**Micro linear servo for ultra-micro model aircraft**

**Who and why**
- Makers and owners of very small electric aircraft need a servo that pulls a control-surface pushrod in a straight line and holds it where the pilot commands.
- Most units go inside finished aircraft, some are sold as spares. We plan 200,000 a year.

**Performance**
- Stroke 9.1 mm for command pulses of 1 to 2 ms.
- Force 0.98 N (100 gf) along the stroke, either way, at 4.2 V.
- End to end in 0.10 s, unloaded, at 4.2 V.
- Knows its position at switch-on, without a search movement.
- Holds 0.98 N with its drive unpowered.

**Supply and duty**
- One lithium cell, 3.2 to 4.2 V; never more than 1.8 W.
- Small corrections throughout a flight, with full force only in bursts.
- Must survive a jammed surface.

**Size and mass**
- Fits a bay of 25 x 19 x 12 mm, all but the lead to the receiver.
- No more than 3 g with lead and plug.

**Must fit**
- Airframe: four M1 screws, heads to 2.0 mm, 13.2 mm apart along the stroke and 13.7 mm across.
- Pushrods: steel wire of 0.4, 0.5 or 0.6 mm.
- Receiver: three-way JST SH socket, 1.0 mm pitch, up to 150 mm from the bay.

**Environment and rules**
- Dry weather, some grass dust. Waterproofing is not needed.
- RoHS.

**Cost**
- A cheap product; cost matters in every choice.

**Maker and suppliers**
- A hobby-electronics firm with its own assembly hall. Its regular suppliers cover machining, stamping, springs, plastics, die casting, cold forming, plating, circuit boards, motors, bearings and cable sets.

The designer's answer:

### What 9.1 mm in a tenth of a second asks

The mean speed is 91 mm/s, so the running speed must be higher to leave time for starting and braking. At 0.98 N, that speed means only about 0.1 W of output. Mass and space are the harder limits. A jam matters too: a tiny winding has almost no heat capacity.

### Turning a fast motor into a slow push

A motor this small is only strong enough at tens of thousands of rpm. I compare two ways to make that linear.

A rack on a pinion of 1 mm radius moves 6.3 mm a turn. From 70,000 rpm down to 124 mm/s takes a reduction of about 59. In two stages, each wheel would have some 69 teeth to its pinion's 9, 12.4 mm across at module 0.18. Geared to a motor that lies flat, the wheels stand upright, taller than the bay. Three stages add shafts and play, and a rack does not hold its load.

A screw with a lead of 0.35 mm needs only one stage of 33 to 10 teeth, a ratio of 3.3. It runs at 21,200 rpm and moves the slider at 124 mm/s. On the same axes, 34 to 9 teeth would give 108 mm/s. That is 0.084 s for the stroke, or 0.10 to 0.11 s with run-up and braking, and would probably just miss. A lead of 0.25 mm would give 88 mm/s, or 0.103 s before any run-up, so it loses.

### Motor beside the screw, board as the base

In line, the 14.4 mm channel and the 11.1 mm motor make 25.5 mm before any bearing or wall, and the bay has 25. So the motor lies beside the screw. Its 2.0 mm radius plus half the 3.8 mm screw housing gives axes 3.9 mm apart, which also suits 43 teeth of module 0.18.

A closed case of 22 x 17 x 8 mm with 0.6 mm walls would add about 0.9 g of nylon and bring the total to 3.2 g. I leave it out. The 0.6 mm FR4 board is the base, carries the four mounting ears and holds the position sensor. Its electronic parts hang in 1.8 mm of room underneath.

### Force at the thread, torque at the motor

The thread's lead angle is 0.35 / (π x 1.27), or 5.0°. With a friction of 0.1, 0.98 N takes 0.13 N mm. The pushrod pulls 2.4 mm above the screw, a tipping moment of 2.35 N mm. Over 4.15 mm of thread that is 0.57 N at each end, and its friction adds about 0.08 N mm. The screw needs 0.21 N mm in all, and the motor about 0.07 with gear losses.

The motor is a bought 4 mm coreless type of 10 ohms, 70,000 rpm at 4.2 V. It gives 0.57 N mm per ampere, so 0.2 N mm stalled with 0.37 A through bridge and lead. At 3.2 V it still stalls at 0.15. Driving the screw one to one would need 0.21, which leaves nothing to move with. A 6 mm motor of the same length would weigh about 1.6 g instead of 0.7 and bring the servo to 3.2 g.

### Thrust both ways in one small bearing

A plain thrust face of 0.65 mm mean radius would add 0.06 N mm of friction, nearly a third more. A bought 681 ball bearing, 1 x 3 x 1 mm, takes the thrust instead. Its inner ring is clamped between a 1.5 mm shoulder on the screw and a brass collar. Its outer ring is pressed into the frame against a wall and held by three heat-staked lugs.

The other end of the screw runs in the nylon wall on a 1.15 mm journal. That is small enough to pass the nut's 1.2 mm core, so the screw can be wound in from the bearing end. At 0.98 N the tipping moment gives at most 23 MPa in the thread's root, little for 304 stainless.

### A slider that is also the sensor

The acetal slider is 4.3 mm long in a 14.4 mm channel, which leaves 10.1 mm between the stops and 0.5 mm spare beyond each end of the stroke. Its foot, with about 0.12 mm of play, and its tab in the roof slot keep it from turning. The tab has holes of 0.5, 0.6 and 0.7 mm for the three pushrod wires.

Under it, a bronze wiper bridges a carbon strip and a silver strip printed on the board. That gives position at switch-on without a separate potentiometer. Each strip is 1.2 mm wide and each pair of fingers 0.58 mm, so 0.31 mm is spare on both sides.

### How 200,000 a year shapes the pieces

- **Frame:** PA6, injection moulded in one piece. Windows under the motor hoops let core and cavity meet there; only the journal and bearing seat need side pins. The journal is drilled afterwards in a jig located in the hoops, to hold the gear centres to 0.03 mm.
- **Gears:** moulded PA6. Their teeth are pointed where they slide into mesh.
- **Slider:** moulded acetal, then tapped.
- **Lead screw:** cold headed stainless wire with rolled threads, so no turning time.
- **Collar:** cold formed brass C260, tapped.
- **Wiper:** stamped from 0.08 mm phosphor bronze strip and gold plated.
- **Board:** made in the usual way, with the two strips screen printed and cured before the parts are soldered.

The motor, bearing, 0.8 mm frame screws and crimped lead are bought.

### Wires

The 170 mm lead is soldered at the collar end under a drop of epoxy, which takes the pull. The motor's two leads loop up behind its cap and down to pads at the front edge. Their slack stands higher than the tab, and I count it in the height.

### Assembly and service

1. Stake the wiper to the slider and put the slider into the frame from below.
2. Grease the screw and wind it through the slider. Press in and stake the bearing, then lock the collar with thread locker.
3. Press the pinion on the motor, and push the motor into the hoops from the wire end with a drop of adhesive.
4. Roll the wheel into mesh and press it on, with the screw's tip on an anvil so that the bearing carries none of the force.
5. Set the frame's two pips into the board, drive four screws from below, and solder the wires.

With the four screws out, the slack in the motor leads lets the frame swing aside for cleaning. A worn bearing or motor means a new servo.

### Check against the brief

- **Stroke 9.1 mm:** met, with 10.1 mm between stops.
- **0.98 N at 4.2 V:** met by calculation, 0.07 N mm needed against 0.2 stalled. Thread friction is to be tested.
- **0.10 s:** to be tested. 9.1 / 124 is 0.073 s; run-up and braking bring it to 0.09 to 0.10 s. That leaves 0.01 s to spare at best, so the gears must be timed before their moulds are released.
- **Position at switch-on:** met, with 10.3 mm of carbon between its end contacts for the 9.1 mm stroke.
- **Holding unpowered:** to be tested. Pulled along its axis, the thread locks by itself only if friction exceeds about 0.08, and good grease may go lower. The tipped nut's side forces and drag in the gears and motor help, but vibration works against them. If the slider creeps, a grease with more friction must replace the light PTFE one.
- **3.2 to 4.2 V, 1.8 W:** met with the motor stalled, where 4.2² / 10 is 1.76 W even without the resistance of bridge and lead. Reversing it at full speed would take more, so the controller brakes it first; that is to be tested.
- **Duty:** to be tested. Rated force puts about 0.15 W into the winding. I estimate that sweeping at full force without pause would reach the heat limit after some 40 seconds.
- **Jammed surface:** to be tested. Stalled, 0.11 g of copper warms by about 30 K each second, so the controller switches the motor off after half a second. Even 0.2 W left on would be more than rated force puts into the winding, so it may try again only after a pause, which the test must set before release.
- **Bay 25 x 19 x 12 mm:** met. The body is 22.0 x 16.9 mm, and 8.1 mm high to the tab or about 10.3 mm over the motor leads.
- **3 g:** met, 2.3 g with lead; the pieces sum to 2.1 g, and the rest is allowance.
- **Airframe screws, pushrods, socket and 150 mm reach:** met by the ears, the tab's holes, the JST SHR-03V-S-B plug and the 170 mm lead, except at one screw. A straight pushrod has to leave over the collar's end, since the wheel stands 0.7 mm higher than the tab's holes. One airframe screw is tight: a 2.0 mm head clears the frame's front boss by only 0.05 mm, and the screw has 0.1 mm of play to each side in its 1.2 mm hole, so it must be centred when it is driven. Off centre it can foul by 0.05 mm, which stays open until the boss gets a flat at least 0.1 mm deep there, before the frame's mould is released.
- **Grass dust:** to be tested. The slot and gears are open, which is the price of leaving out the case. If dust stops them, they need a cover, for which 0.7 g is left.
- **RoHS:** solder and brass are lead-free types; suppliers' declarations for bought parts are still to be collected.
- **Cost:** not costed.

One more weak spot: the stops have no buffer. A slider driven into one at speed can wedge on its thread, so the controller keeps it inside the stroke.

design.py (build123d, millimetres) builds the pieces and their assembly, and ends with product, the parts list, where each made piece names the folder of its shop programs. Its other words: bodies: what moves as one, the first standing still; joins: how the copies of a body hold; joints: a tree, each at 0 in the pose drawn; flexible: thin and springy; stops: copies that meet at the end of a range; couples: gears, screws, belts and cables; cables: drawn only; order: each copy with the way it comes from, and how far; show: about six seconds of the product at work; stands: false if it is held, hung or bolted down; mounted: what a wall, door or bench holds; set: formed after fitting; in_place: wound, tied or threaded where it sits; carries: the load of its use; yearly: how many are made in a year; spec: the ratings, loads, sizes and flows of such a product; drives: what moves each axis; tools: tool points with their payload; tolerances: datums, sizes and fits that matter, by piece. Part 1 of 2:

FILE: design.py
"""Micro linear servo, 2.3 g: a coreless motor, one spur stage and a lead screw on the board that controls them."""

import math

from build123d import *


# Board. X runs from the gears to the collar, Y from the motor to the screw; heights count from the board's top.
BOARD_L = 16.0
BOARD_W = 16.9
BOARD_T = 0.6
BOARD_CORNER = 0.2
NOTCH_L = 10.4  # between the ears, front and rear
NOTCH_DEEP = 1.35
NOTCH_R = 0.5
EAR_HOLE = 1.2  # takes the airframe's M1 screws, with heads to 2.0
EAR_PITCH = (13.2, 13.7)
SCREW_CLEAR = 1.0
PIP_HOLE = 0.8
UNDER_BOARD = 1.8  # room of the parts on the underside
DECK = UNDER_BOARD + BOARD_T
MOTOR_PADS = [(1.7, -5.7), (3.9, -5.7)]  # red, blue
LEAD_PAD_X = 6.55  # under the strain relief
LEAD_PAD = (1.6, 0.75)
LEAD_Y = -2.45
WIRE_END_X = LEAD_PAD_X - LEAD_PAD[0] / 2

# Potentiometer strips under the channel
STRIP_L = 10.9
STRIP_W = 1.2
STRIP_T = 0.015
STRIP_OFFSET = 0.75
STRIP_END = 0.3  # of the carbon lies on copper at each end
STRIP_OHMS = 5000

# Axes
MOTOR_Y = -1.95
MOTOR_Z = 2.3
CENTRES = 3.9
SCREW_Z = 2.5
MESH_ANGLE = math.degrees(math.asin((SCREW_Z - MOTOR_Z) / CENTRES))
SCREW_Y = MOTOR_Y + CENTRES * math.cos(math.radians(MESH_ANGLE))

# Coreless motor, 4 x 12
MOTOR_X = -6.85  # the can's front face
MOTOR_D = 4.0
CAN_L = 10.7
CAN_WALL = 0.2
NOSE_D = 2.3
NOSE_L = 0.7
SLEEVE_HEAD_D = 1.9
SLEEVE_HEAD_L = 1.2
SHAFT_D = 0.6
SHAFT_OUT = 3.1
KNURL_D = 0.64  # over the crests of the shaft's straight knurl, inside the pinion
KNURL_TEETH = 12
KNURL_Z = (-2.8, -1.6)
CRIMP = (0.5, 0.4, 0.12)  # the dents in the can's rim that hold the cap: width, length, depth
CRIMP_ANGLE = 67
CAP_D = 3.8
CAP_PROUD = 0.4
CAP_EXITS = [(0.75, 0.75), (-0.75, 0.75)]  # red and blue lead, across and above the axis
MOTOR_WIRE_D = 0.45
SLEEVE_D = 1.3
SLEEVE_L = 8.0
BUSH_D = 1.0
BUSH_L = 1.0
BUSH_PLAY = 0.01
MAGNET_D = 2.7
MAGNET_L = 7.2
ROTOR_GAP = 0.1
ROTOR_FROM = 0.6
HUB_AT = 8.3
HUB_T = 0.5
COMMUTATOR_D = 1.1
COMMUTATOR_L = 1.1
CAP_DEEP = 1.5
CAP_ROOM_D = 2.8
CAP_FLOOR = 0.9
BRUSH_W = 0.5
BRUSH_T = 0.05

# Spur stage, 20 degree involute
# The centres work between 3.87 and 3.965, with the jig's tolerance and the play of both shafts. The teeth run free from 3.85,
# as the pinion's roots are hollowed under its base circle, and the contact ratio is 1.32 at 3.93 and 1.15 at 3.965.
MODULE = 0.18
PRESSURE_ANGLE = 20
BACKLASH = 0.05  # all off the wheel's teeth
TOOTH_LEAD_IN = (0.15, 0.1)  # the ends that slide into mesh are pointed: over this length, lower and thinner by this
PINION_TEETH = 10
PINION_SHIFT = 0.4
PINION_D = 2.28
PINION_ROOT_D = 1.38
PINION_L = 2.35
PINION_X = -10.5
SHROUD_L = 0.4  # the plain rim that ties the teeth together at the motor's end
PINION_FLOOR = MOTOR_X - SHAFT_OUT - PINION_X  # its blind bore stops on the shaft's end
WHEEL_TEETH = 33
WHEEL_SHIFT = -0.23
WHEEL_D = 6.27
WHEEL_ROOT_D = 5.34
WHEEL_T = 0.85
WHEEL_X = -9.7
WHEEL_HUB_D = 2.2
WHEEL_HUB_L = 0.45
PRESS = 0.04  # interference of nylon on the bearing, and on the screw's seat before its knurl is raised
SHAFT_PRESS = 0.02  # on the motor's plain shaft; the knurl's crests bite 0.03 a side
GEAR_BORE_BAND = [-0.03, 0.03]  # the moulded bores are held to this, so that both knurls bite
SEAT_BAND = [-0.05, 0.02]  # and the bearing's seat to this
HOOP_PRESS = 0.1
LEAD_IN = 0.1

# Ball bearing 681
BEARING_BORE = 1.0
BEARING_D = 3.0
BEARING_W = 1.0
BEARING_X = 7.9
INNER_RING_D = 1.6
OUTER_RING_BORE = 2.4

# Lead screw: M1.5 x 0.35 for the slider, M1 for the collar. It goes in from the collar end, journal first.
THREAD_D = 1.5  # class 4f in a 4H nut
THREAD_PLAY = 0.05  # running clearance, off the screw's pitch diameter
LEAD = 0.35
TIP_PITCH = 0.25
TIP_X = 11.5
SEAT_D = 0.8  # in the wheel; its rolled knurl is drawn plain
SHOULDER_X = WHEEL_X + WHEEL_T + WHEEL_HUB_L
JOURNAL_PLAY = 0.05  # greased; the journal passes the nut's core with the same play
ABUTMENT_D = 1.5  # the plain, square shoulder for the inner ring; a 681 asks 1.4
ABUTMENT_L = 0.3
RING_PLAY = 0.01  # the inner ring slides on, and the collar clamps it
RING_LEAD_IN = 0.15
THREAD_TO = BEARING_X - ABUTMENT_L - LEAD
THREAD_BLANK_D = THREAD_D - 0.65 * LEAD - THREAD_PLAY  # before rolling; a pitch of it stays as the run-out
TIP_FROM = BEARING_X + BEARING_W - RING_LEAD_IN + TIP_PITCH
TIP_BLANK_D = BEARING_BORE - 0.65 * TIP_PITCH
END_CHAMFER = 0.12
COLLAR_D = 1.8
COLLAR_L = 2.0
FLUTES = 4
FLUTE_D = 0.4
FLUTE_DEEP = 0.1
FLUTE_CIRCLE = COLLAR_D + FLUTE_D - 2 * FLUTE_DEEP
COLLAR_CHAMFER = 0.1
COLLAR_MOUTH_D = 1.1  # clears the tip's run-out

# Frame
WALL = 0.6
DRAFT = 0.5
INSIDE_R = 0.15
HOUSING_X = (-7.9, 9.5)
HOUSING_W = 3.8
HOUSING_H = 4.0
ROOF_R = 0.9
END_R = (0.5, 0.25)  # gear end, collar end
CHANNEL_X = (-6.9, 7.5)
CHANNEL_L = CHANNEL_X[1] - CHANNEL_X[0]
CHANNEL_MID = sum(CHANNEL_X) / 2
CHANNEL_W = 2.8
CHANNEL_H = 3.85
SLOT_W = 1.2
JOURNAL_D = 1.2  # drilled in a jig that locates in the hoops, to hold the gears' centres to 0.03
JOURNAL_MOUTH_D = 1.5  # leads the screw in from the channel and holds grease
BEARING_WALL_HOLE = 2.1  # the wall stops the outer ring and clears the inner one
BEARING_LIP = 0.6  # the round seat wraps this far past the bearing's middle
BEARING_MOUTH_D = 3.2  # the cone that leads the bearing into its seat
MOUTH_GAP = 1.6  # where that cone breaks through the roof
STAKES = [(40, 26), (140, 26), (270, 70)]  # lugs, heat-staked from the cone's wall against the outer ring: angle, span
STAKE_T = 0.3
STAKE_D = (2.5, 3.6)  # inside the lugs, and round the dents that they come from
CRADLE_X = (-7.5, 3.2)
CRADLE_H = 1.4
CRADLE_RIBS = [(-2.65, 1.25), (2.7, 0.5)]  # the can lies on these, with windows between: start, width
NOSE_SADDLE_H = 2.1
NOSE_BED_D = 2.6
HOOPS = [(-5.6, 1.35), (-0.3, 2.25)]  # start, width
HOOP_LEAD_IN = (0.3, 0.15)  # length, flare
SHUT_OFF = 3  # degrees that the ends of the windows under the hoops lean, where the mould's halves shut on each other
SEAM = (49, 0.1, 0.03)  # the line across each hoop's front: angle above the axis, radius, height
BOSS_D = 1.8
BOSS_H = 1.7
BOSS_BLEND = 0.3
BOSS_R = 0.2
PILOT_D = 0.65
PILOT_MOUTH_D = 0.95
FRONT_BOSS_Y = -4.9
REAR_BOSS_Y = 4.55
BOSSES = [(-6.5, FRONT_BOSS_Y), (0.0, FRONT_BOSS_Y), (-6.5, REAR_BOSS_Y), (6.5, REAR_BOSS_Y)]
PIPS = [(-6.9, -3.0), (5.15, 4.3)]  # they set the frame on the board, and so the wiper on its strips
PIP_D = 0.75
PIP_L = 0.5
PIP_LUG_D = 1.4  # the rear pip stands under a lug beside the boss

# Frame screws
FIXING_D = 0.8
FIXING_PITCH = 0.25
FIXING_L = 2.2
FIXING_HEAD_D = 1.6
FIXING_HEAD_H = 0.45

# Slider; heights count from the screw's axis
SLIDER_X = 0.45
SLIDER_L = 4.3
NUT_D = 2.5
NUT_CORE_D = 1.2
NUT_MOUTH_D = 1.8  # leads the screw in, and clears its thread's run-out at the stop
FOOT_W = 2.66  # 0.12 of play in the channel
FOOT_Z = (-1.55, -0.95)
TAB_L = 4.0
TAB_T = 1.0
TAB_H = 3.2
TAB_R = 0.9
LINK_HOLES = (0.5, 0.6, 0.7)  # for pushrod wire of 0.4 to 0.6
LINK_PITCH = 1.1
LINK_Z = 2.4
PEG_D = 0.5
PEG_X = 1.6
PEG_PITCH = 1.2
PEG_HEAD_D = 0.95
PEG_HEAD_H = 0.28
TRAVEL = CHANNEL_L - SLIDER_L  # from stop to stop
STROKE = 9.1  # as commanded by pulses of 1 to 2 ms; it ends 0.5 short of each stop

# Wiper
# Each pair of fingers has 0.31 of strip to spare on both sides, against 0.28 in all from the pips (0.08), the slider's roll (0.1),
# the play on the pegs (0.05) and the print (0.05).
WIPER_T = 0.08
WIPER_ROOT = (-0.5, 0.5)  # about the pegs
WIPER_HOLE = PEG_D + 0.02
WIPER_ANGLE = 18
WIPER_R = 0.35
WIPER_TIP_ANGLE = 30
WIPER_TIP_L = 0.2
WIPER_PRELOAD = 5.5  # degrees that the fingers are bent further than they sit: 0.26 and 40 mN at each heel, 32 mN where copper and mask lift the frame
FINGER_W = 0.24
FINGER_GAP = 0.1
WIPER_W = 2 * (STRIP_OFFSET + FINGER_W) + FINGER_GAP
FINGER_YS = [side * STRIP_OFFSET + half * (FINGER_W + FINGER_GAP) / 2 for side in (-1, 1) for half in (-1, 1)]
WIPER_DROP = SCREW_Z + FOOT_Z[0] - WIPER_T - STRIP_T
WIPER_ARM = (WIPER_DROP - (2 * WIPER_R + WIPER_T) * (1 - math.cos(math.radians(WIPER_ANGLE)))) / math.sin(math.radians(WIPER_ANGLE))
WIPER_REACH = WIPER_ROOT[1] + (2 * WIPER_R + WIPER_T) * math.sin(math.radians(WIPER_ANGLE)) + WIPER_ARM * math.cos(math.radians(WIPER_ANGLE))
STRIP_X = round(CHANNEL_MID + PEG_X - WIPER_REACH, 2)  # the strips are centred under the heels at mid-stroke

# Solder joints and strain relief
SOLDER_SIZE = (1.3, 1.6, 0.55)
RELIEF_OUTLINE = [(4.9, -5.6), (6.2, -5.6), (7.8, -5.5), (8.1, -4.7), (8.6, -3.5), (8.6, -1.9), (8.8, -0.7), (8.0, -0.1), (6.3, -0.1), (4.8, -0.4), (4.4, -2.0), (4.3, -3.3), (4.0, -4.2)]
RELIEF_PEAK = (6.9, -2.2)
RELIEF_H = 1.7
SNOUT = [(7.4, 3.6, 1.3), (8.3, 3.1, 0.95), (9.0, 2.8, 0.7)]  # where it has run out along the wires: x, width, height

# Lead and plug: JST SH, three ways at 1.0 pitch
WIRE_D = 0.55
STRAND_R = 0.35  # of each wire about the lead's middle
LAY = 10.5  # one left-handed turn of the three wires
PLUG_PITCH = 1.0
PLUG_W = 4.0
PLUG_L = 5.0
PLUG_T = 2.8
PLUG_GRIP_W = 6.0
PLUG_GRIP_L = 1.4
CONTACT_W = 0.7
CONTACT_H = 1.3
CONTACT_L = 3.9
CRIMP_L = 1.3
PLUG_NOSE = 0.4  # wall in front of the contacts
PLUG_AT = (-39.0, 51.6, 0.0)
PLUG_TURN = -22
PLUG_TILT = 14

BASE = (Align.CENTER, Align.CENTER, Align.MIN)
HANG = (Align.CENTER, Align.CENTER, Align.MAX)


def across(x):
    """The plane across the axes at x: its own X is the product's Y, its own Y is up."""
    return Plane.YZ.offset(x)


def make_board():
    with BuildPart() as board:
        with BuildSketch() as outline:
            RectangleRounded(BOARD_L, BOARD_W, BOARD_CORNER)
            with GridLocations(0, BOARD_W, 1, 2):
                RectangleRounded(NOTCH_L, 2 * NOTCH_DEEP, NOTCH_R, mode=Mode.SUBTRACT)
            with GridLocations(*EAR_PITCH, 2, 2):
                Circle(EAR_HOLE / 2, mode=Mode.SUBTRACT)
            with Locations(*BOSSES):
                Circle(SCREW_CLEAR / 2, mode=Mode.SUBTRACT)
            with Locations(*PIPS):
                Circle(PIP_HOLE / 2, mode=Mode.SUBTRACT)
        extrude(outline.sketch, BOARD_T)
    return board.part


def make_strip():
    with BuildPart() as strip:
        Box(STRIP_L, STRIP_W, STRIP_T, align=BASE)
    return strip.part


def housing_blank():
    """The screw housing's outside."""
    with BuildPart() as housing:
        with BuildSketch():
            with Locations((sum(HOUSING_X) / 2, SCREW_Y)):
                Rectangle(HOUSING_X[1] - HOUSING_X[0], HOUSING_W)
        extrude(amount=HOUSING_H, taper=DRAFT)
        fillet(housing.edges().filter_by(Axis.X).group_by(Axis.Z)[-1], ROOF_R)
        for end, radius in zip((0, -1), END_R):
            fillet(housing.faces().sort_by(Axis.X)[end].edges().filter_by(lambda e: e.center().Z > 0.1), radius)
    return housing.part


def channel_room():
    """The slider's channel: an arch about the screw, open to the board."""
    lean = SCREW_Z * math.tan(math.radians(DRAFT))
    half = CHANNEL_W / 2
    with BuildPart() as room:
        with BuildSketch(across(-CHANNEL_L)):
            with BuildLine():
                walls = Polyline((SCREW_Y - half + lean, SCREW_Z), (SCREW_Y - half, 0), (SCREW_Y + half, 0), (SCREW_Y + half - lean, SCREW_Z))
                ThreePointArc(walls @ 0, (SCREW_Y, CHANNEL_H), walls @ 1)
            make_face()
        extrude(amount=2 * CHANNEL_L, dir=(1, 0, 0))
        with BuildSketch():
            with Locations((CHANNEL_MID, 0)):
                Rectangle(CHANNEL_L + 2 * lean, BOARD_W)
        extrude(amount=HOUSING_H, taper=DRAFT, mode=Mode.INTERSECT)
        for end in (0, -1):
            fillet(room.faces().sort_by(Axis.X)[end].edges().filter_by(lambda e: e.center().Z > 0.1), INSIDE_R)
    return room.part


def hoop_outline(bore):
    """An arch about the motor, open to the board."""
    with BuildSketch() as outline:
        with BuildLine():
            crown = CenterArc((MOTOR_Y, MOTOR_Z), bore / 2, 0, 180)
            Polyline(crown @ 1, (MOTOR_Y - bore / 2, 0), (MOTOR_Y + bore / 2, 0), crown @ 0)
        make_face()
    return outline.sketch


def hoop_windows():
    """The room under each hoop, down through the cradle's floor, flared on the side from which the motor comes; its ends lean."""
    bore = MOTOR_D - HOOP_PRESS
    long, flare = HOOP_LEAD_IN
    crown = MOTOR_Z + MOTOR_D / 2 + WALL
    lean = crown * math.tan(math.radians(SHUT_OFF))
    with BuildPart() as windows:
        for start, width in HOOPS:
            sections = [(start - long, bore), (start + width - long, bore), (start + width, bore + 2 * flare), (start + width + long, bore + 2 * flare)]
            loft([across(x) * hoop_outline(d) for x, d in sections], ruled=True)
        with BuildSketch(Plane.XZ):
            for start, width in HOOPS:
                Polygon((start - lean, 0), (start + width + lean, 0), (start + width, crown), (start, crown), align=None)
        extrude(amount=BOARD_W / 2, both=True, mode=Mode.INTERSECT)
    return windows.part


def pilot_holes():
    with BuildPart() as holes:
        with Locations(*BOSSES):
            Cylinder(PILOT_D / 2, BOSS_H, align=BASE)
            Cone(PILOT_MOUTH_D / 2, PILOT_D / 2, (PILOT_MOUTH_D - PILOT_D) / 2, align=BASE)
    return holes.part


def bearing_room():
    """From the channel out: the hole in the wall, the bearing's round seat, and its lead-in."""
    seat_r = (BEARING_D - PRESS) / 2
    with BuildPart() as room:
        with BuildSketch(Plane.XY.offset(SCREW_Z)):
            with Locations((0, SCREW_Y)):
                Polygon((CHANNEL_X[1] - 0.1, 0), (HOUSING_X[1], 0), (HOUSING_X[1], BEARING_MOUTH_D / 2), (BEARING_X + BEARING_W, seat_r),
                        (BEARING_X, seat_r), (BEARING_X, BEARING_WALL_HOLE / 2), (CHANNEL_X[1] - 0.1, BEARING_WALL_HOLE / 2), align=None)
        revolve(axis=Axis((0, SCREW_Y, SCREW_Z), (1, 0, 0)))
    return room.part


def stakes(start, bore, outside):
    """A ring's sectors at the three lugs, from x = start."""
    with BuildPart() as sectors:
        for angle, span in STAKES:
            with BuildSketch(Plane(Pos(0, SCREW_Y, SCREW_Z) * Rot(angle - span / 2, 0, 0))):
                with Locations((start, bore / 2)):
                    Rectangle(STAKE_T, (outside - bore) / 2, align=Align.MIN)
            revolve(axis=Axis((0, SCREW_Y, SCREW_Z), (1, 0, 0)), revolution_arc=span)
    return sectors.part


def boss_outline(stand_off):
    """A boss that stands off a wall along X, toward +Y, with a blend on each side."""
    radius = BOSS_D / 2
    foot = math.sqrt((radius + BOSS_BLEND) ** 2 - (stand_off - BOSS_BLEND) ** 2)
    middle = Vector(0, stand_off)
    touch = middle + (Vector(foot, BOSS_BLEND) - middle).normalized() * radius
    with BuildSketch() as outline:
        with BuildLine():
            Polyline((foot, 0), (foot, -1.25 * WALL), (-foot, -1.25 * WALL), (-foot, 0))
            right = TangentArc((foot, 0), touch, tangent=(-1, 0))
            left = TangentArc((-foot, 0), (-touch.X, touch.Y), tangent=(1, 0))
            ThreePointArc(right @ 1, (0, stand_off + radius), left @ 1)
        make_face()
    return outline.sketch


def make_frame(staked=True, cored_d=None):
    """As moulded, the journal is cored smaller; until the bearing is in, its lead-in is plain."""
    hoop_r = MOTOR_D / 2 + WALL
    front, rear = MOTOR_Y - hoop_r, SCREW_Y + HOUSING_W / 2
    cradle_w = SCREW_Y - CHANNEL_W / 2 - front
    with BuildPart() as frame:
        # Cradle, higher round the motor's front, where its end wall stops the can
        with Locations((CRADLE_X[0], front)):
            Box(CRADLE_X[1] - CRADLE_X[0], cradle_w, CRADLE_H, align=Align.MIN)
            Box(HOOPS[0][0] - CRADLE_X[0], cradle_w, NOSE_SADDLE_H, align=Align.MIN)

        # Bosses, each blended into its wall
        for x, y in BOSSES:
            wall_y = front if y < 0 else rear
            with BuildPart() as boss:
                extrude(Pos(x, wall_y) * Rot(0, 0, 180 if y < 0 else 0) * boss_outline(abs(y - wall_y)), BOSS_H, dir=(0, 0, 1))
                fillet(boss.edges().group_by(Axis.Z)[-1].filter_by(GeomType.CIRCLE), BOSS_R)
        with Locations((CRADLE_X[0], front)):
            Box(WALL, 2 * BOSS_D, BOSS_H, align=(Align.MAX, Align.CENTER, Align.MIN), mode=Mode.SUBTRACT)

        # Bed of the can and of its nose, with a window from each hoop to the next rib or hoop
        with BuildPart(mode=Mode.SUBTRACT) as bed:
            with Locations(across(MOTOR_X) * Pos(MOTOR_Y, MOTOR_Z)):
                Cylinder(MOTOR_D / 2, CAN_L, align=BASE)
                fillet(bed.edges().group_by(Axis.X)[0], INSIDE_R)
                Cylinder(NOSE_BED_D / 2, MOTOR_X - CRADLE_X[0], align=HANG)
        bands = sorted(HOOPS + CRADLE_RIBS)
        for (start, width), (end, _) in zip(bands, bands[1:]):
            with Locations((start + width, MOTOR_Y)):
                Box(end - start - width, MOTOR_D - HOOP_PRESS, MOTOR_Z, align=(Align.MIN, Align.CENTER, Align.MIN), mode=Mode.SUBTRACT)

        # Hoops and screw housing
        seam_angle, seam_r, seam_h = SEAM
        for start, width in HOOPS:
            with BuildSketch(across(start)):
                add(hoop_outline(2 * hoop_r))
                with Locations((MOTOR_Y, MOTOR_Z)), PolarLocations(hoop_r + seam_h - seam_r, 1, 180 - seam_angle):
                    Circle(seam_r)
            extrude(amount=width, dir=(1, 0, 0))
        add(hoop_windows(), mode=Mode.SUBTRACT)
        add(housing_blank())

        # Pips, the rear one under its lug
        with Locations(PIPS[1]):
            Cylinder(PIP_LUG_D / 2, WALL, align=BASE)
            Box(BOSSES[3][0] - PIPS[1][0], PIP_LUG_D, WALL, align=(Align.MIN, Align.CENTER, Align.MIN))
        with BuildPart() as pips:
            with Locations(*PIPS):
                Cylinder(PIP_D / 2, PIP_L, align=HANG)
            chamfer(pips.edges().group_by(Axis.Z)[0], 1.5 * LEAD_IN)
        add(channel_room(), mode=Mode.SUBTRACT)
        add(pilot_holes(), mode=Mode.SUBTRACT)

        # Slot for the tab
        with BuildSketch(Plane.XY.offset(HOUSING_H)):
            with Locations((CHANNEL_MID, SCREW_Y)):
                RectangleRounded(CHANNEL_L - 0.1, SLOT_W, 0.3)
        extrude(amount=SCREW_Z - HOUSING_H, mode=Mode.SUBTRACT)

        # Plain journal, the whole length of the gear-end wall
        with Locations(across(CHANNEL_X[0]) * Pos(SCREW_Y, SCREW_Z)):
            Cylinder((cored_d or JOURNAL_D) / 2, 2 * (CHANNEL_X[0] - HOUSING_X[0]), mode=Mode.SUBTRACT)
            if not cored_d:
                CounterSinkHole(JOURNAL_D / 2, JOURNAL_MOUTH_D / 2, WALL, counter_sink_angle=118)

        # Seat of the ball bearing, open above
        add(bearing_room(), mode=Mode.SUBTRACT)
        with Locations((BEARING_X, SCREW_Y, SCREW_Z + BEARING_LIP)):
            Box(BEARING_W, HOUSING_W, HOUSING_H, align=(Align.MIN, Align.CENTER, Align.MIN), mode=Mode.SUBTRACT)
            Box(HOUSING_X[1] - BEARING_X, MOUTH_GAP, HOUSING_H, align=(Align.MIN, Align.CENTER, Align.MIN), mode=Mode.SUBTRACT)
        if staked:
            add(stakes(HOUSING_X[1] - STAKE_T, *STAKE_D), mode=Mode.SUBTRACT)
            add(stakes(BEARING_X + BEARING_W, STAKE_D[0], BEARING_MOUTH_D))
    return frame.part


def make_slider(staked=True, bore=THREAD_D):
    """Before staking, the pegs stand straight and pointed, longer by their heads' volume; before tapping, the bore is cored smaller."""
    foot_bottom, foot_top = FOOT_Z
    with BuildPart() as slider:
        with Locations((0, 0, foot_bottom)):
            Box(SLIDER_L, FOOT_W, foot_top - foot_bottom, align=BASE)
        chamfer(slider.edges().filter_by(Axis.X).group_by(Axis.Z)[-1] + slider.edges().filter_by(Axis.Z), (FOOT_W - NUT_D) / 2)
        with BuildSketch(across(-SLIDER_L / 2)):
            Circle(NUT_D / 2)
            Rectangle(NUT_D, -foot_top, align=(Align.CENTER, Align.MAX))
        extrude(amount=SLIDER_L)
        with BuildPart() as tab:
            Box(TAB_L, TAB_T, TAB_H, align=BASE)
            fillet(tab.edges().filter_by(Axis.Y).group_by(Axis.Z)[-1], TAB_R)
            fillet(tab.faces().filter_by(Axis.Y).edges().filter_by(lambda e: e.center().Z > 0.1), 0.2)
        with BuildSketch(Plane.XZ):
            for k, d in enumerate(LINK_HOLES):
                with Locations(((k - 1) * LINK_PITCH, LINK_Z)):
                    Circle(d / 2)
        extrude(amount=TAB_T, both=True, mode=Mode.SUBTRACT)
        with Locations(across(SLIDER_L / 2)):
            CounterSinkHole(bore / 2, NUT_MOUTH_D / 2, counter_sink_angle=90)
        with Locations((PEG_X, 0, foot_bottom)), GridLocations(0, PEG_PITCH, 1, 2):
            if staked:
                Cylinder(PEG_D / 2, WIPER_T, align=HANG)
                with Locations((0, 0, -WIPER_T)):
                    Cylinder(PEG_HEAD_D / 2, PEG_HEAD_H, align=HANG)
            else:
                Cylinder(PEG_D / 2, WIPER_T + PEG_HEAD_H * (PEG_HEAD_D / PEG_D) ** 2, align=HANG)
                chamfer(slider.edges().group_by(Axis.Z)[0], LEAD_IN)
    return slider.part


def make_wiper():
    """The root lies on z = 0 with the peg holes on the Y axis; four fingers slope down toward +X, two for each strip."""
    mid_r = WIPER_R + WIPER_T / 2
    with BuildPart() as wiper:
        with BuildSketch(Plane.XZ):
            with BuildLine():
                root = Line((WIPER_ROOT[0], WIPER_T / 2), (WIPER_ROOT[1], WIPER_T / 2))
                knee = JernArc(root @ 1, root % 1, mid_r, -WIPER_ANGLE)
                arm = PolarLine(knee @ 1, WIPER_ARM, -WIPER_ANGLE)
                heel = JernArc(arm @ 1, arm % 1, mid_r, WIPER_ANGLE + WIPER_TIP_ANGLE)
                PolarLine(heel @ 1, WIPER_TIP_L, WIPER_TIP_ANGLE)
            trace(line_width=WIPER_T)
        extrude(amount=WIPER_W / 2, both=True)
        extrude(wiper_plan(2 * WIPER_ARM), amount=2 * WIPER_DROP, both=True, mode=Mode.INTERSECT)
    return wiper.part


def wiper_plan(finger_l):
    with BuildSketch() as plan:
        with Locations((WIPER_ROOT[0], 0)):
            Rectangle(WIPER_ROOT[1] - WIPER_ROOT[0], WIPER_W, align=(Align.MIN, Align.CENTER))
        with Locations(*[(WIPER_ROOT[1], y) for y in FINGER_YS]):
            Rectangle(finger_l, FINGER_W, align=(Align.MIN, Align.CENTER))
        with GridLocations(0, PEG_PITCH, 1, 2):
            Circle(WIPER_HOLE / 2, mode=Mode.SUBTRACT)
    return plan.sketch


def gear_outline(teeth, shift, tip_d, root_d, thinned):
    """Involute teeth with round roots, the first centred on +X."""
    pressure = math.radians(PRESSURE_ANGLE)
    pitch_r = MODULE * teeth / 2
    base_r, root_r, tip_r = pitch_r * math.cos(pressure), root_d / 2, tip_d / 2
    thickness = MODULE * (math.pi / 2 + 2 * shift * math.tan(pressure)) - thinned

    def half_angle(r):
        roll = math.acos(min(base_r / r, 1))
        return thickness / (2 * pitch_r) + math.tan(pressure) - pressure - math.tan(roll) + roll

    def polar(r, angle):
        return r * math.cos(angle), r * math.sin(angle)

    radii = [base_r + (tip_r - base_r) * f for f in (0, 0.1, 0.3, 0.6, 1)]
    step, foot = 2 * math.pi / teeth, half_angle(base_r)
    with BuildSketch() as outline:
        with BuildLine():
            for middle in (k * step for k in range(teeth)):
                for side in (-1, 1):
                    Spline([polar(r, middle + side * half_angle(r)) for r in radii])
                ThreePointArc([polar(tip_r, middle + side * half_angle(tip_r)) for side in (-1, 0, 1)])
                ThreePointArc(polar(base_r, middle + foot), polar(root_r, middle + step / 2), polar(base_r, middle + step - foot))
        make_face()
    return outline.sketch


def toothed(teeth, shift, tip_d, root_d, thinned, square_end, pointed_end):
    """A toothed body between two heights, with its teeth pointed at the second."""
    long, less = TOOTH_LEAD_IN
    full = gear_outline(teeth, shift, tip_d, root_d, thinned)
    point = gear_outline(teeth, shift, tip_d - 2 * less, root_d, thinned + less)
    knee = pointed_end - math.copysign(long, pointed_end - square_end)
    with BuildPart() as body:
        loft([Pos(0, 0, square_end) * full, Pos(0, 0, knee) * full, Pos(0, 0, pointed_end) * point], ruled=True)
    return body.part


def make_pinion():
    with BuildPart() as pinion:
        add(toothed(PINION_TEETH, PINION_SHIFT, PINION_D, PINION_ROOT_D, 0, PINION_L - SHROUD_L, 0))
        with Locations((0, 0, PINION_L)):
            Cylinder(PINION_D / 2, SHROUD_L, align=HANG)
            Cylinder((SHAFT_D - SHAFT_PRESS) / 2, PINION_L - PINION_FLOOR, align=HANG, mode=Mode.SUBTRACT)
        chamfer(pinion.faces().sort_by(Axis.Z)[-1].inner_wires().edges(), LEAD_IN)
    return pinion.part


def make_wheel():
    with BuildPart() as wheel:
        add(toothed(WHEEL_TEETH, WHEEL_SHIFT, WHEEL_D, WHEEL_ROOT_D, BACKLASH, 0, WHEEL_T))
        Cylinder(WHEEL_HUB_D / 2, WHEEL_T + WHEEL_HUB_L, align=BASE)
        Cylinder((SEAT_D - PRESS) / 2, WHEEL_T + WHEEL_HUB_L, align=BASE, mode=Mode.SUBTRACT)
        chamfer(wheel.faces().sort_by(Axis.Z)[-1].edges(), 0.8 * LEAD_IN)
    return wheel.part


def screw_outline(thread_d, tip_d):
    """Diameter and place of each corner along the lead screw, with its two threads at the diameters given."""
    journal_d, ring_d = JOURNAL_D - JOURNAL_PLAY, BEARING_BORE - RING_PLAY
    abutment_x, ring_end = BEARING_X - ABUTMENT_L, BEARING_X + BEARING_W
    return [
        (SEAT_D - 2 * END_CHAMFER, WHEEL_X), (SEAT_D, WHEEL_X + END_CHAMFER), (SEAT_D, SHOULDER_X),  # the wheel's seat
        (journal_d - LEAD_IN, SHOULDER_X), (journal_d, SHOULDER_X + LEAD_IN), (journal_d, CHANNEL_X[0]),  # plain journal
        (thread_d, CHANNEL_X[0] + LEAD / 2), (thread_d, THREAD_TO),  # the slider's thread
        (THREAD_BLANK_D, THREAD_TO), (THREAD_BLANK_D, abutment_x),
        (ABUTMENT_D, abutment_x), (ABUTMENT_D, BEARING_X),  # the bearing's shoulder
        (ring_d, BEARING_X), (ring_d, ring_end - RING_LEAD_IN), (TIP_BLANK_D, ring_end),  # and its seat
        (TIP_BLANK_D, TIP_FROM), (tip_d, TIP_FROM), (tip_d, TIP_X - END_CHAMFER), (tip_d - 2 * END_CHAMFER, TIP_X),  # the collar's thread
    ]


def make_lead_screw():
    """Along Z, with the product's X as its Z."""
    with BuildPart() as screw:
        with BuildSketch(Plane.XZ):
            Polygon((0, WHEEL_X), *[(d / 2, x) for d, x in screw_outline(THREAD_D, BEARING_BORE)], (0, TIP_X), align=None)
        revolve(axis=Axis.Z)
    return screw.part


def make_collar():
    with BuildPart() as collar:
        Cylinder(COLLAR_D / 2, COLLAR_L, align=BASE)
        chamfer(collar.edges().filter_by(GeomType.CIRCLE), COLLAR_CHAMFER)
        with PolarLocations(FLUTE_CIRCLE / 2, FLUTES):
            Cylinder(FLUTE_D / 2, COLLAR_L, align=BASE, mode=Mode.SUBTRACT)
        with Locations(Plane.XY.offset(COLLAR_L), -Plane.XY):
            CounterSinkHole(BEARING_BORE / 2, COLLAR_MOUTH_D / 2, counter_sink_angle=90)
    return collar.part


def tube(outside, bore, start, end):
    with BuildPart() as part:
        with BuildSketch(Plane.XY.offset(start)):
            Circle(outside / 2)
            Circle(bore / 2, mode=Mode.SUBTRACT)
        extrude(amount=end - start)
    return part.part


def make_bearing_inner_ring():
    return tube(INNER_RING_D, BEARING_BORE, 0, BEARING_W)


def make_bearing_outer_ring():
    # The balls and their cage are drawn as a narrow ring inside it
    with BuildPart() as ring:
        add(tube(BEARING_D, OUTER_RING_BORE, 0, BEARING_W))
        chamfer(ring.edges().filter_by(GeomType.CIRCLE).sort_by(SortBy.RADIUS)[-2:], 0.05)
        add(tube(OUTER_RING_BORE, INNER_RING_D + 0.06, 0.2, BEARING_W - 0.2))
    return ring.part


# The motor's parts lie along Z, from the can's front face at z = 0 back to the cap.
def make_motor_can():
    with BuildPart() as can:
        Cylinder(MOTOR_D / 2, CAN_L, align=BASE)
        fillet(can.edges().group_by(Axis.Z)[0], 0.25)
        Cylinder(NOSE_D / 2, NOSE_L, align=HANG)
        fillet(can.edges().group_by(Axis.Z)[0], 0.15)
        with Locations((0, 0, CAN_WALL)):
            Cylinder(MOTOR_D / 2 - CAN_WALL, CAN_L, align=BASE, mode=Mode.SUBTRACT)
        Cylinder(SLEEVE_HEAD_D / 2, 4 * NOSE_L, mode=Mode.SUBTRACT)
        wide, long, deep = CRIMP
        with Locations((0, 0, CAN_L)), PolarLocations(MOTOR_D / 2, 2, CRIMP_ANGLE):
            Box(2 * deep, wide, long, align=HANG, mode=Mode.SUBTRACT)
    return can.part


def make_motor_sleeve():
    with BuildPart() as sleeve:
        add(tube(SLEEVE_HEAD_D, BUSH_D, -SLEEVE_HEAD_L, ROTOR_FROM))
        chamfer(sleeve.edges().group_by(Axis.Z)[0].sort_by(SortBy.RADIUS)[-1], 0.15)
        add(tube(SLEEVE_D, BUSH_D, ROTOR_FROM, SLEEVE_L))
    return sleeve.part


def make_motor_bush():
    return tube(BUSH_D, SHAFT_D + BUSH_PLAY, 0, BUSH_L)


def make_motor_magnet():
    return tube(MAGNET_D, SLEEVE_D, ROTOR_FROM, ROTOR_FROM + MAGNET_L)


def make_motor_winding():
    return tube(MOTOR_D - 2 * (CAN_WALL + ROTOR_GAP), MAGNET_D + 2 * ROTOR_GAP, ROTOR_FROM, HUB_AT + HUB_T)


def make_motor_commutator():
    with BuildPart() as commutator:
        add(tube(MAGNET_D + 2 * ROTOR_GAP, SHAFT_D, HUB_AT, HUB_AT + HUB_T))
        add(tube(COMMUTATOR_D, SHAFT_D, HUB_AT + HUB_T, HUB_AT + HUB_T + COMMUTATOR_L))
    return commutator.part


def make_motor_shaft():
    crest = (KNURL_D - SHAFT_D) / 2
    with BuildPart() as shaft:
        with Locations((0, 0, -SHAFT_OUT)):
            Cylinder(SHAFT_D / 2, SHAFT_OUT + HUB_AT + HUB_T + COMMUTATOR_L, align=BASE)
        chamfer(shaft.edges().group_by(Axis.Z)[0], 0.06)
        with BuildSketch(Plane.XY.offset(KNURL_Z[0])):
            with PolarLocations(SHAFT_D / 2 - crest, KNURL_TEETH):
                RegularPolygon(2 * crest, 4)
        extrude(amount=KNURL_Z[1] - KNURL_Z[0])
    return shaft.part


def make_motor_cap():
    with BuildPart() as cap:
        with Locations((0, 0, CAN_L)):
            Cylinder(MOTOR_D / 2 - CAN_WALL, CAP_DEEP, align=HANG)
            Cylinder(CAP_D / 2, CAP_PROUD, align=BASE)
        chamfer(cap.edges().group_by(Axis.Z)[-1], 0.1)
        with Locations((0, 0, CAN_L + CAP_PROUD - CAP_FLOOR)):
            Cylinder(CAP_ROOM_D / 2, CAP_DEEP, align=HANG, mode=Mode.SUBTRACT)
        with Locations((0, 0, CAN_L + CAP_PROUD)), Locations(*CAP_EXITS):
            Hole(MOTOR_WIRE_D / 2 + 0.02, CAP_FLOOR / 2)
    return cap.part


def make_motor_brush():
    """A leaf that stands out from the cap's wall and lies on the commutator."""
    with BuildPart() as brush:
        with BuildSketch(Plane.XY.offset(CAN_L - CAP_DEEP + 0.1)):
            with Locations((-COMMUTATOR_D / 3, COMMUTATOR_D / 2)):
                Rectangle(CAP_ROOM_D, BRUSH_T, align=Align.MIN)
            Circle(CAP_ROOM_D / 2, mode=Mode.INTERSECT)
        extrude(amount=BRUSH_W)
    return brush.part


def make_frame_screw():
    with BuildPart() as screw:
        Cylinder(FIXING_HEAD_D / 2, FIXING_HEAD_H, align=BASE)
        fillet(screw.edges().group_by(Axis.Z)[-1], FIXING_HEAD_H / 2)
        with Locations((0, 0, FIXING_HEAD_H)):
            for turn in (0, 90):
                Box(0.6 * FIXING_HEAD_D, 0.22, 0.7 * FIXING_HEAD_H, rotation=(0, 0, turn), align=HANG, mode=Mode.SUBTRACT)
        Cylinder(FIXING_D / 2, FIXING_L, align=HANG)
        chamfer(screw.edges().group_by(Axis.Z)[0], 0.15)
    return screw.part


def make_solder_joint():
    wide, long, high = SOLDER_SIZE
    with BuildPart() as joint:
        with BuildSketch():
            SlotOverall(long, wide, rotation=90)
        extrude(amount=high)
        fillet(joint.edges().group_by(Axis.Z)[-1], high - 0.05)
    return joint.part


def make_strain_relief():
    """A drop of adhesive, cured over the lead's three joints."""
    levels = [(0, 1), (0.3, 0.98), (0.55, 0.9), (0.76, 0.74), (0.91, 0.5), (1, 0.16)]  # height, spread
    peak = Vector(RELIEF_PEAK)
    with BuildPart() as relief:
        for height, spread in levels:
            with BuildSketch(Plane.XY.offset(height * RELIEF_H)):
                with BuildLine():
                    Spline([peak + (Vector(p) - peak) * spread for p in RELIEF_OUTLINE], periodic=True)
                make_face()
        loft()
        for x, wide, high in SNOUT:
            with BuildSketch(across(x)):
                with Locations((LEAD_Y, 0)):
                    RectangleRounded(wide, high, 0.4 * high, align=(Align.CENTER, Align.MIN))
        loft()
        with BuildSketch(across(WIRE_END_X)):
            with Locations((LEAD_Y, WIRE_D / 2)), GridLocations(PLUG_PITCH, 0, 3, 1):
                Circle(WIRE_D / 2 + 0.02)
        extrude(amount=BOARD_L / 2, mode=Mode.SUBTRACT)
    return relief.part


def make_plug_housing():
    """JST SHR-03V-S-B: the mating face lies on y = 0, the wires come in from +Y."""
    front = (Align.CENTER, Align.MIN, Align.CENTER)
    with BuildPart() as plug:
        with BuildSketch():
            Rectangle(PLUG_W, PLUG_L, align=(Align.CENTER, Align.MIN))
            with Locations((0, PLUG_L)):
                RectangleRounded(PLUG_GRIP_W, PLUG_GRIP_L, 0.3, align=(Align.CENTER, Align.MAX))
        extrude(amount=PLUG_T)
        with Locations((0, 0, PLUG_T)):
            Box(PLUG_GRIP_W, PLUG_L - PLUG_GRIP_L, 0.5, align=(Align.CENTER, Align.MIN, Align.MAX), mode=Mode.SUBTRACT)
        with GridLocations(PLUG_W, 0, 2, 1):  # the steps that key it
            Box(0.7, PLUG_L - PLUG_GRIP_L, 0.7, align=(Align.CENTER, Align.MIN, Align.MIN), mode=Mode.SUBTRACT)
        chamfer(plug.faces().sort_by(Axis.Y)[0].edges(), 0.15)
        with GridLocations(PLUG_PITCH, 0, 3, 1):
            with Locations((0, PLUG_NOSE, PLUG_T / 2)):
                Box(CONTACT_W, PLUG_L, CONTACT_H, align=front, mode=Mode.SUBTRACT)
            with Locations((0, 0, PLUG_T / 2 + 0.2)):
                Box(0.45, PLUG_NOSE, 0.7, align=front, mode=Mode.SUBTRACT)
            with Locations((0, PLUG_L - PLUG_GRIP_L, PLUG_T / 2)):  # windows of the lances
                Box(0.5, 0.7, PLUG_T, align=(Align.CENTER, Align.MAX, Align.MIN), mode=Mode.SUBTRACT)
    return plug.part


def make_plug_contact():
    """JST SSH-003T: a fork for the header's pin, and the crimp barrel behind it."""
    with BuildPart() as contact:
        with BuildSketch(Plane.XZ):
            RectangleRounded(CONTACT_W, CONTACT_H, 0.1)
        extrude(amount=-CONTACT_L)
        with Locations((0, 0, 0.2)):
            Box(CONTACT_W - 0.3, CONTACT_L / 2, CONTACT_H, align=(Align.CENTER, Align.MIN, Align.CENTER), mode=Mode.SUBTRACT)
        with BuildSketch(Plane.XZ.offset(-CONTACT_L)):
            Circle(WIRE_D / 2)
        extrude(amount=CRIMP_L, mode=Mode.SUBTRACT)
    return contact.part


# Places
ON_BOARD = Pos(0, 0, DECK)
MOTOR_AXIS = ON_BOARD * Pos(0, MOTOR_Y, MOTOR_Z) * Location(Plane.YZ)
SCREW_AXIS = ON_BOARD * Pos(0, SCREW_Y, SCREW_Z) * Location(Plane.YZ)
MOTOR = MOTOR_AXIS * Pos(0, 0, MOTOR_X)
SLIDER = ON_BOARD * Pos(SLIDER_X, SCREW_Y, SCREW_Z)
PLUG = Pos(PLUG_AT) * Rot(0, 0, PLUG_TURN) * Rot(PLUG_TILT, 0, 0)
CONTACTS = [PLUG * Pos(k * PLUG_PITCH, PLUG_NOSE, PLUG_T / 2) for k in (-1, 0, 1)]

# The way of the lead, from the strain relief to the plug, and of the motor's leads with their slack
LEAD_WAY = [(11.6, -2, 2.9), (14.6, -0.8, 3), (17.6, 1.7, 3), (20.2, 5.7, 2.8), (22.4, 10.3, 2.6), (27.2, 21.2, 2.2), (31.8, 33.9, 1.8), (34.6, 46.8, 1.6), (32.3, 58.5, 1.5),
            (26.1, 68.9, 1.5), (16.7, 77, 1.5), (10.2, 79.3, 1.5), (1, 78.6, 1.5), (-12.1, 78.2, 1.5), (-23.8, 76.3, 1.8), (-31.5, 70.4, 2.4), (-34.9, 63.1, 3.1)]
RED_WAY = [(5, -1.6, 5), (5.7, -1.6, 4.6), (6, -1, 5), (6.1, -0.9, 5.9), (6.8, -0.9, 6.3), (8, -1, 6.1), (9.1, -1.3, 6.7), (9.4, -1.4, 8.2), (9, -1.4, 9.6), (8.1, -1.5, 10), (7.3, -1.6, 9.7),
           (6.9, -1.7, 8.5), (6.8, -1.7, 7.1), (6.3, -1.8, 5.7), (5.3, -2.7, 4.8), (5.4, -3.5, 4.5), (6.1, -4, 4.6), (5.5, -4.4, 4.5), (4.2, -4.4, 3.7), (2.8, -5.2, 3.4), (1.9, -6.1, 3.3), (1.3, -6.9, 2.8)]
BLUE_WAY = [(5.6, -3.1, 5.6), (6.4, -3, 5.4), (5.8, -2.8, 6.2), (5.1, -2.1, 6.5), (5.5, -1.7, 6.8), (6.1, -2.3, 6.4), (6.7, -2.4, 5.9), (7.3, -2.4, 6.5), (7.8, -2.4, 7.7), (7.8, -2.3, 9), (7.9, -1.6, 9.4),
            (8.2, -1.6, 8.3), (7.7, -1.8, 6.3), (6.4, -2.3, 4.7), (4.9, -2.9, 4.2), (4.3, -4.1, 4.6), (3.5, -5, 4), (3.3, -5.9, 3.4), (3.4, -6.7, 2.8)]


def wire_path(k):
    """The middle of wire k (brown, red, orange), from its pad along the twist into its contact, one edge for each lay."""
    side, on_pad = k - 1, DECK + WIRE_D / 2
    behind_plug = [(CONTACTS[1] * Pos(0, PLUG_L + back, 0)).position for back in (2, 0)]
    way = Spline((SNOUT[-1][0], LEAD_Y, on_pad), *LEAD_WAY, *behind_plug)
    loose = (8, 4.5)  # the wires fan out over these lengths at the board and the plug
    twisted = way.length - sum(loose)
    lays = round(twisted / LAY)
    turns = lays + 0.5
    count = round(6 * turns)
    twist = [Vector(LEAD_WAY[0]) + Vector(0, side * (WIRE_D + 0.15), 0)]
    for step in range(count + 1):
        at = (loose[0] + twisted * step / count) / way.length
        left = Vector(0, 0, 1).cross(way % at).normalized()
        angle = math.radians(side * 120 - 90 - 360 * turns * step / count)
        twist.append(way @ at + (left * math.cos(angle) + (way % at).cross(left) * math.sin(angle)) * STRAND_R)
    pad = Line(*[(x, LEAD_Y + side * PLUG_PITCH, on_pad) for x in (WIRE_END_X, SNOUT[-1][0])])
    crimp = Line(*[(CONTACTS[k] * Pos(0, y, 0)).position for y in (PLUG_L - PLUG_NOSE, CONTACT_L - CRIMP_L)])
    strand = Spline(pad @ 1, *twist, crimp @ 0, tangents=(pad % 1, crimp % 0), tangent_scalars=(1, 1))
    return Wire([pad, *[strand.trim(n / lays, (n + 1) / lays) for n in range(lays)], crimp])


def make_lead_wire(k):
    path = wire_path(k)
    with BuildPart() as wire:
        with BuildSketch(Plane(path @ 0, z_dir=path % 0)):
            Circle(WIRE_D / 2)
        sweep(path=path)
    return wire.part


def motor_lead(k, way):
    """From the end cap, through the slack, over solder joint k and back into its front."""
    start = (MOTOR * Pos(*CAP_EXITS[k], CAN_L + CAP_PROUD)).position
    pad = Vector(*MOTOR_PADS[k], DECK) + Vector(0, -SOLDER_SIZE[1] / 2 + 0.05, SOLDER_SIZE[2] / 2)
    points = [start, *map(Vector, way), pad]
    directions = [Vector(1, 0, 0), *((b - p).normalized() + (p - a).normalized() for a, p, b in zip(points, points[1:], points[2:])), pad - points[-2]]
    return [["base", list(point), list(direction.normalized())] for point, direction in zip(points, directions)]

if __name__ == "__main__":
    strip, solder_joint, frame_screw = make_strip(), make_solder_joint(), make_frame_screw()
    motor_bush, motor_brush, plug_contact = make_motor_bush(), make_motor_brush(), make_plug_contact()
    assembly = Compound(children=[
        Pos(0, 0, UNDER_BOARD) * make_board(),  # Board-1
        ON_BOARD * Pos(STRIP_X, SCREW_Y - STRIP_OFFSET) * strip,  # Carbon strip-1
        ON_BOARD * Pos(STRIP_X, SCREW_Y + STRIP_OFFSET) * strip,  # Collector strip-1
        ON_BOARD * make_frame(),  # Frame-1
        *[Pos(x, y, UNDER_BOARD) * Rot(180, 0, 0) * frame_screw for x, y in BOSSES],  # Frame screw
        MOTOR * make_motor_can(),  # Motor can-1
        MOTOR * make_motor_sleeve(),  # Motor sleeve-1
        *[MOTOR * Pos(0, 0, z) * motor_bush for z in (-SLEEVE_HEAD_L, SLEEVE_L - BUSH_L)],  # Motor bush
        MOTOR * make_motor_magnet(),  # Motor magnet-1
        MOTOR * make_motor_cap(),  # Motor end cap-1
        *[MOTOR * Rot(0, 0, turn) * motor_brush for turn in (0, 180)],  # Motor brush
        MOTOR * make_motor_shaft(),  # Motor shaft-1
        MOTOR * make_motor_winding(),  # Motor winding-1
        MOTOR * make_motor_commutator(),  # Motor commutator-1
        MOTOR_AXIS * Pos(0, 0, PINION_X) * Rot(0, 0, MESH_ANGLE) * make_pinion(),  # Pinion-1
        SCREW_AXIS * make_lead_screw(),  # Lead screw-1
        SCREW_AXIS * Pos(0, 0, WHEEL_X) * Rot(0, 0, MESH_ANGLE + 180 + 180 / WHEEL_TEETH) * make_wheel(),  # Wheel-1
        SCREW_AXIS * Pos(0, 0, BEARING_X) * make_bearing_inner_ring(),  # Bearing inner ring-1
        SCREW_AXIS * Pos(0, 0, BEARING_X) * make_bearing_outer_ring(),  # Bearing outer ring-1
        SCREW_AXIS * Pos(0, 0, BEARING_X + BEARING_W) * Rot(0, 0, 75) * make_collar(),  # Collar-1
        SLIDER * make_slider(),  # Slider-1
        SLIDER * Pos(PEG_X, 0, FOOT_Z[0] - WIPER_T) * Rot(0, 0, 180) * make_wiper(),  # Wiper-1
        *[ON_BOARD * Pos(x, y) * solder_joint for x, y in MOTOR_PADS],  # Solder joint
        ON_BOARD * make_strain_relief(),  # Strain relief-1
        PLUG * make_plug_housing(),  # Plug housing-1
        *[place * plug_contact for place in CONTACTS],  # Plug contact
        make_lead_wire(0),  # Ground wire-1
        make_lead_wire(1),  # Supply wire-1
        make_lead_wire(2),  # Signal wire-1
    ])

MOTOR_NAME = "coreless motor 4 x 12, shaft 0.6 with knurled end, 4.2 V, 10 ohm, 70000 rpm, clockwise with red on plus"
BEARING_NAME = "ball bearing 681, 1 x 3 x 1"
LEAD_NAME = "servo lead, 3 x 32 AWG twisted, 170 long, with crimped plug JST SHR-03V-S-B, 1.0 pitch, 1 A"
GREASE = "1 mg of light PTFE grease, safe for plastics, on the thread and the journal; none on the strips"
WIRES = ["Ground wire-1", "Supply wire-1", "Signal wire-1"]
STATOR = ["Motor can-1", "Motor sleeve-1", "Motor bush-1", "Motor bush-2", "Motor magnet-1", "Motor end cap-1", "Motor brush-1", "Motor brush-2"]
ROTOR = ["Motor shaft-1", "Motor winding-1", "Motor commutator-1"]
NEUTRAL = CHANNEL_MID - SLIDER_X
SLIDE_RANGE = [NEUTRAL - TRAVEL / 2, NEUTRAL + TRAVEL / 2]
TOOL_POINT = list((SLIDER * Pos(0, 0, LINK_Z)).position)
FORCE = 0.98  # newtons at 4.2 V
MOTOR_TORQUE = 0.1  # N mm at half its free speed; it stalls at 0.2, with 0.37 A through the bridge and the lead

product = {
    "name": "Micro linear servo",
    "yearly": 200000,
    "pieces": {
        "Board": {"folder": "board", "material": "FR4", "finish": "#0f6b35 plastic"},
        # Only the inks are bought; the board shop prints them from the board's two ink layers, in a window of the solder mask
        "Carbon strip": {"bought": "carbon-filled epoxy ink, screen printed and cured to a 5 kilohm track", "material": "epoxy resin", "finish": "black plastic", "grams": 0.001},
        "Collector strip": {"bought": "silver-filled epoxy ink, screen printed and cured", "material": "epoxy resin", "finish": "silver", "grams": 0.001},
        "Frame": {"folder": "frame", "material": "PA6", "finish": "#e6e4da plastic", "set": True},
        "Frame screw": {"bought": "thread-forming screw for plastics 0.8 x 2.2, pan head 1.6, cross recess", "material": "steel", "finish": "nickel", "grams": 0.012,
                        "threads": [{"male": True, "d": FIXING_D, "pitch": -FIXING_PITCH, "from": [0, 0, 0], "to": [0, 0, -FIXING_L]}]},
        "Motor can": {"bought": MOTOR_NAME, "material": "steel, nickel plated", "finish": "nickel", "grams": 0.22},
        "Motor sleeve": {"bought": MOTOR_NAME, "material": "brass, nickel plated", "finish": "nickel", "grams": 0.06},
        "Motor bush": {"bought": MOTOR_NAME, "material": "sintered bronze", "finish": "bronze", "grams": 0.003},
        "Motor magnet": {"bought": MOTOR_NAME, "material": "neodymium", "finish": "nickel", "grams": 0.24},
        "Motor end cap": {"bought": MOTOR_NAME, "material": "PBT", "finish": "#dcdae6 plastic", "grams": 0.02},
        "Motor brush": {"bought": MOTOR_NAME, "material": "silver-faced bronze", "finish": "bronze", "grams": 0.0004},
        "Motor shaft": {"bought": MOTOR_NAME, "material": "hardened stainless steel", "finish": "steel", "grams": 0.04},
        "Motor winding": {"bought": MOTOR_NAME, "material": "enamelled copper", "finish": "copper", "grams": 0.11},
        "Motor commutator": {"bought": MOTOR_NAME, "material": "silver alloy on plastic", "finish": "silver", "grams": 0.01},
        "Pinion": {"folder": "pinion", "material": "PA6", "finish": "#e4e4e4 plastic"},
        "Wheel": {"folder": "wheel", "material": "PA6", "finish": "#f0f0ee plastic"},
        "Lead screw": {"folder": "lead_screw", "material": "stainless steel 304", "finish": "stainless steel",
                       "threads": [{"male": True, "d": THREAD_D, "pitch": LEAD, "from": [0, 0, CHANNEL_X[0]], "to": [0, 0, THREAD_TO]},
                                   {"male": True, "d": BEARING_BORE, "pitch": TIP_PITCH, "from": [0, 0, TIP_X], "to": [0, 0, TIP_FROM]}]},
        "Bearing inner ring": {"bought": BEARING_NAME, "material": "bearing steel 100Cr6", "finish": "steel", "grams": 0.008},
        "Bearing outer ring": {"bought": BEARING_NAME, "material": "bearing steel 100Cr6", "finish": "steel", "grams": 0.022},
        "Collar": {"folder": "collar", "material": "brass C260", "finish": "brass",
                   "threads": [{"male": False, "d": BEARING_BORE, "pitch": TIP_PITCH, "from": [0, 0, 0], "to": [0, 0, COLLAR_L]}]},
        "Slider": {"folder": "slider", "material": "acetal (POM)", "finish": "#f0f0ee plastic", "set": True,
                   "threads": [{"male": False, "d": THREAD_D, "pitch": LEAD, "from": [-SLIDER_L / 2, 0, 0], "to": [SLIDER_L / 2, 0, 0]}]},
        "Wiper": {"folder": "wiper", "material": "phosphor bronze", "finish": "gold", "flexible": True},
        "Solder joint": {"bought": "solder Sn96.5Ag3Cu0.5", "material": "tin", "finish": "tin", "grams": 0.006},
        "Strain relief": {"bought": "black adhesive for wire joints, dispensed and cured", "material": "epoxy resin", "finish": "black plastic", "grams": 0.03},
        "Plug housing": {"bought": LEAD_NAME, "material": "PBT", "finish": "#f4f2ea plastic", "grams": 0.054},
        "Plug contact": {"bought": LEAD_NAME, "material": "phosphor bronze, tinned", "finish": "tin", "grams": 0.015},
        "Ground wire": {"bought": LEAD_NAME, "material": "copper wire in pvc", "finish": "#5a2a1c plastic", "grams": 0.1, "flexible": True},
        "Supply wire": {"bought": LEAD_NAME, "material": "copper wire in pvc", "finish": "#e0201a plastic", "grams": 0.1, "flexible": True},
        "Signal wire": {"bought": LEAD_NAME, "material": "copper wire in pvc", "finish": "#f57a14 plastic", "grams": 0.1, "flexible": True},
    },
    "bodies": {
        "base": ["Board-1", "Frame-1"],
        "rotor": [*ROTOR, "Pinion-1"],
        "screw": ["Lead screw-1", "Wheel-1", "Bearing inner ring-1", "Collar-1"],
        "slider": ["Slider-1", "Wiper-1"],
    },
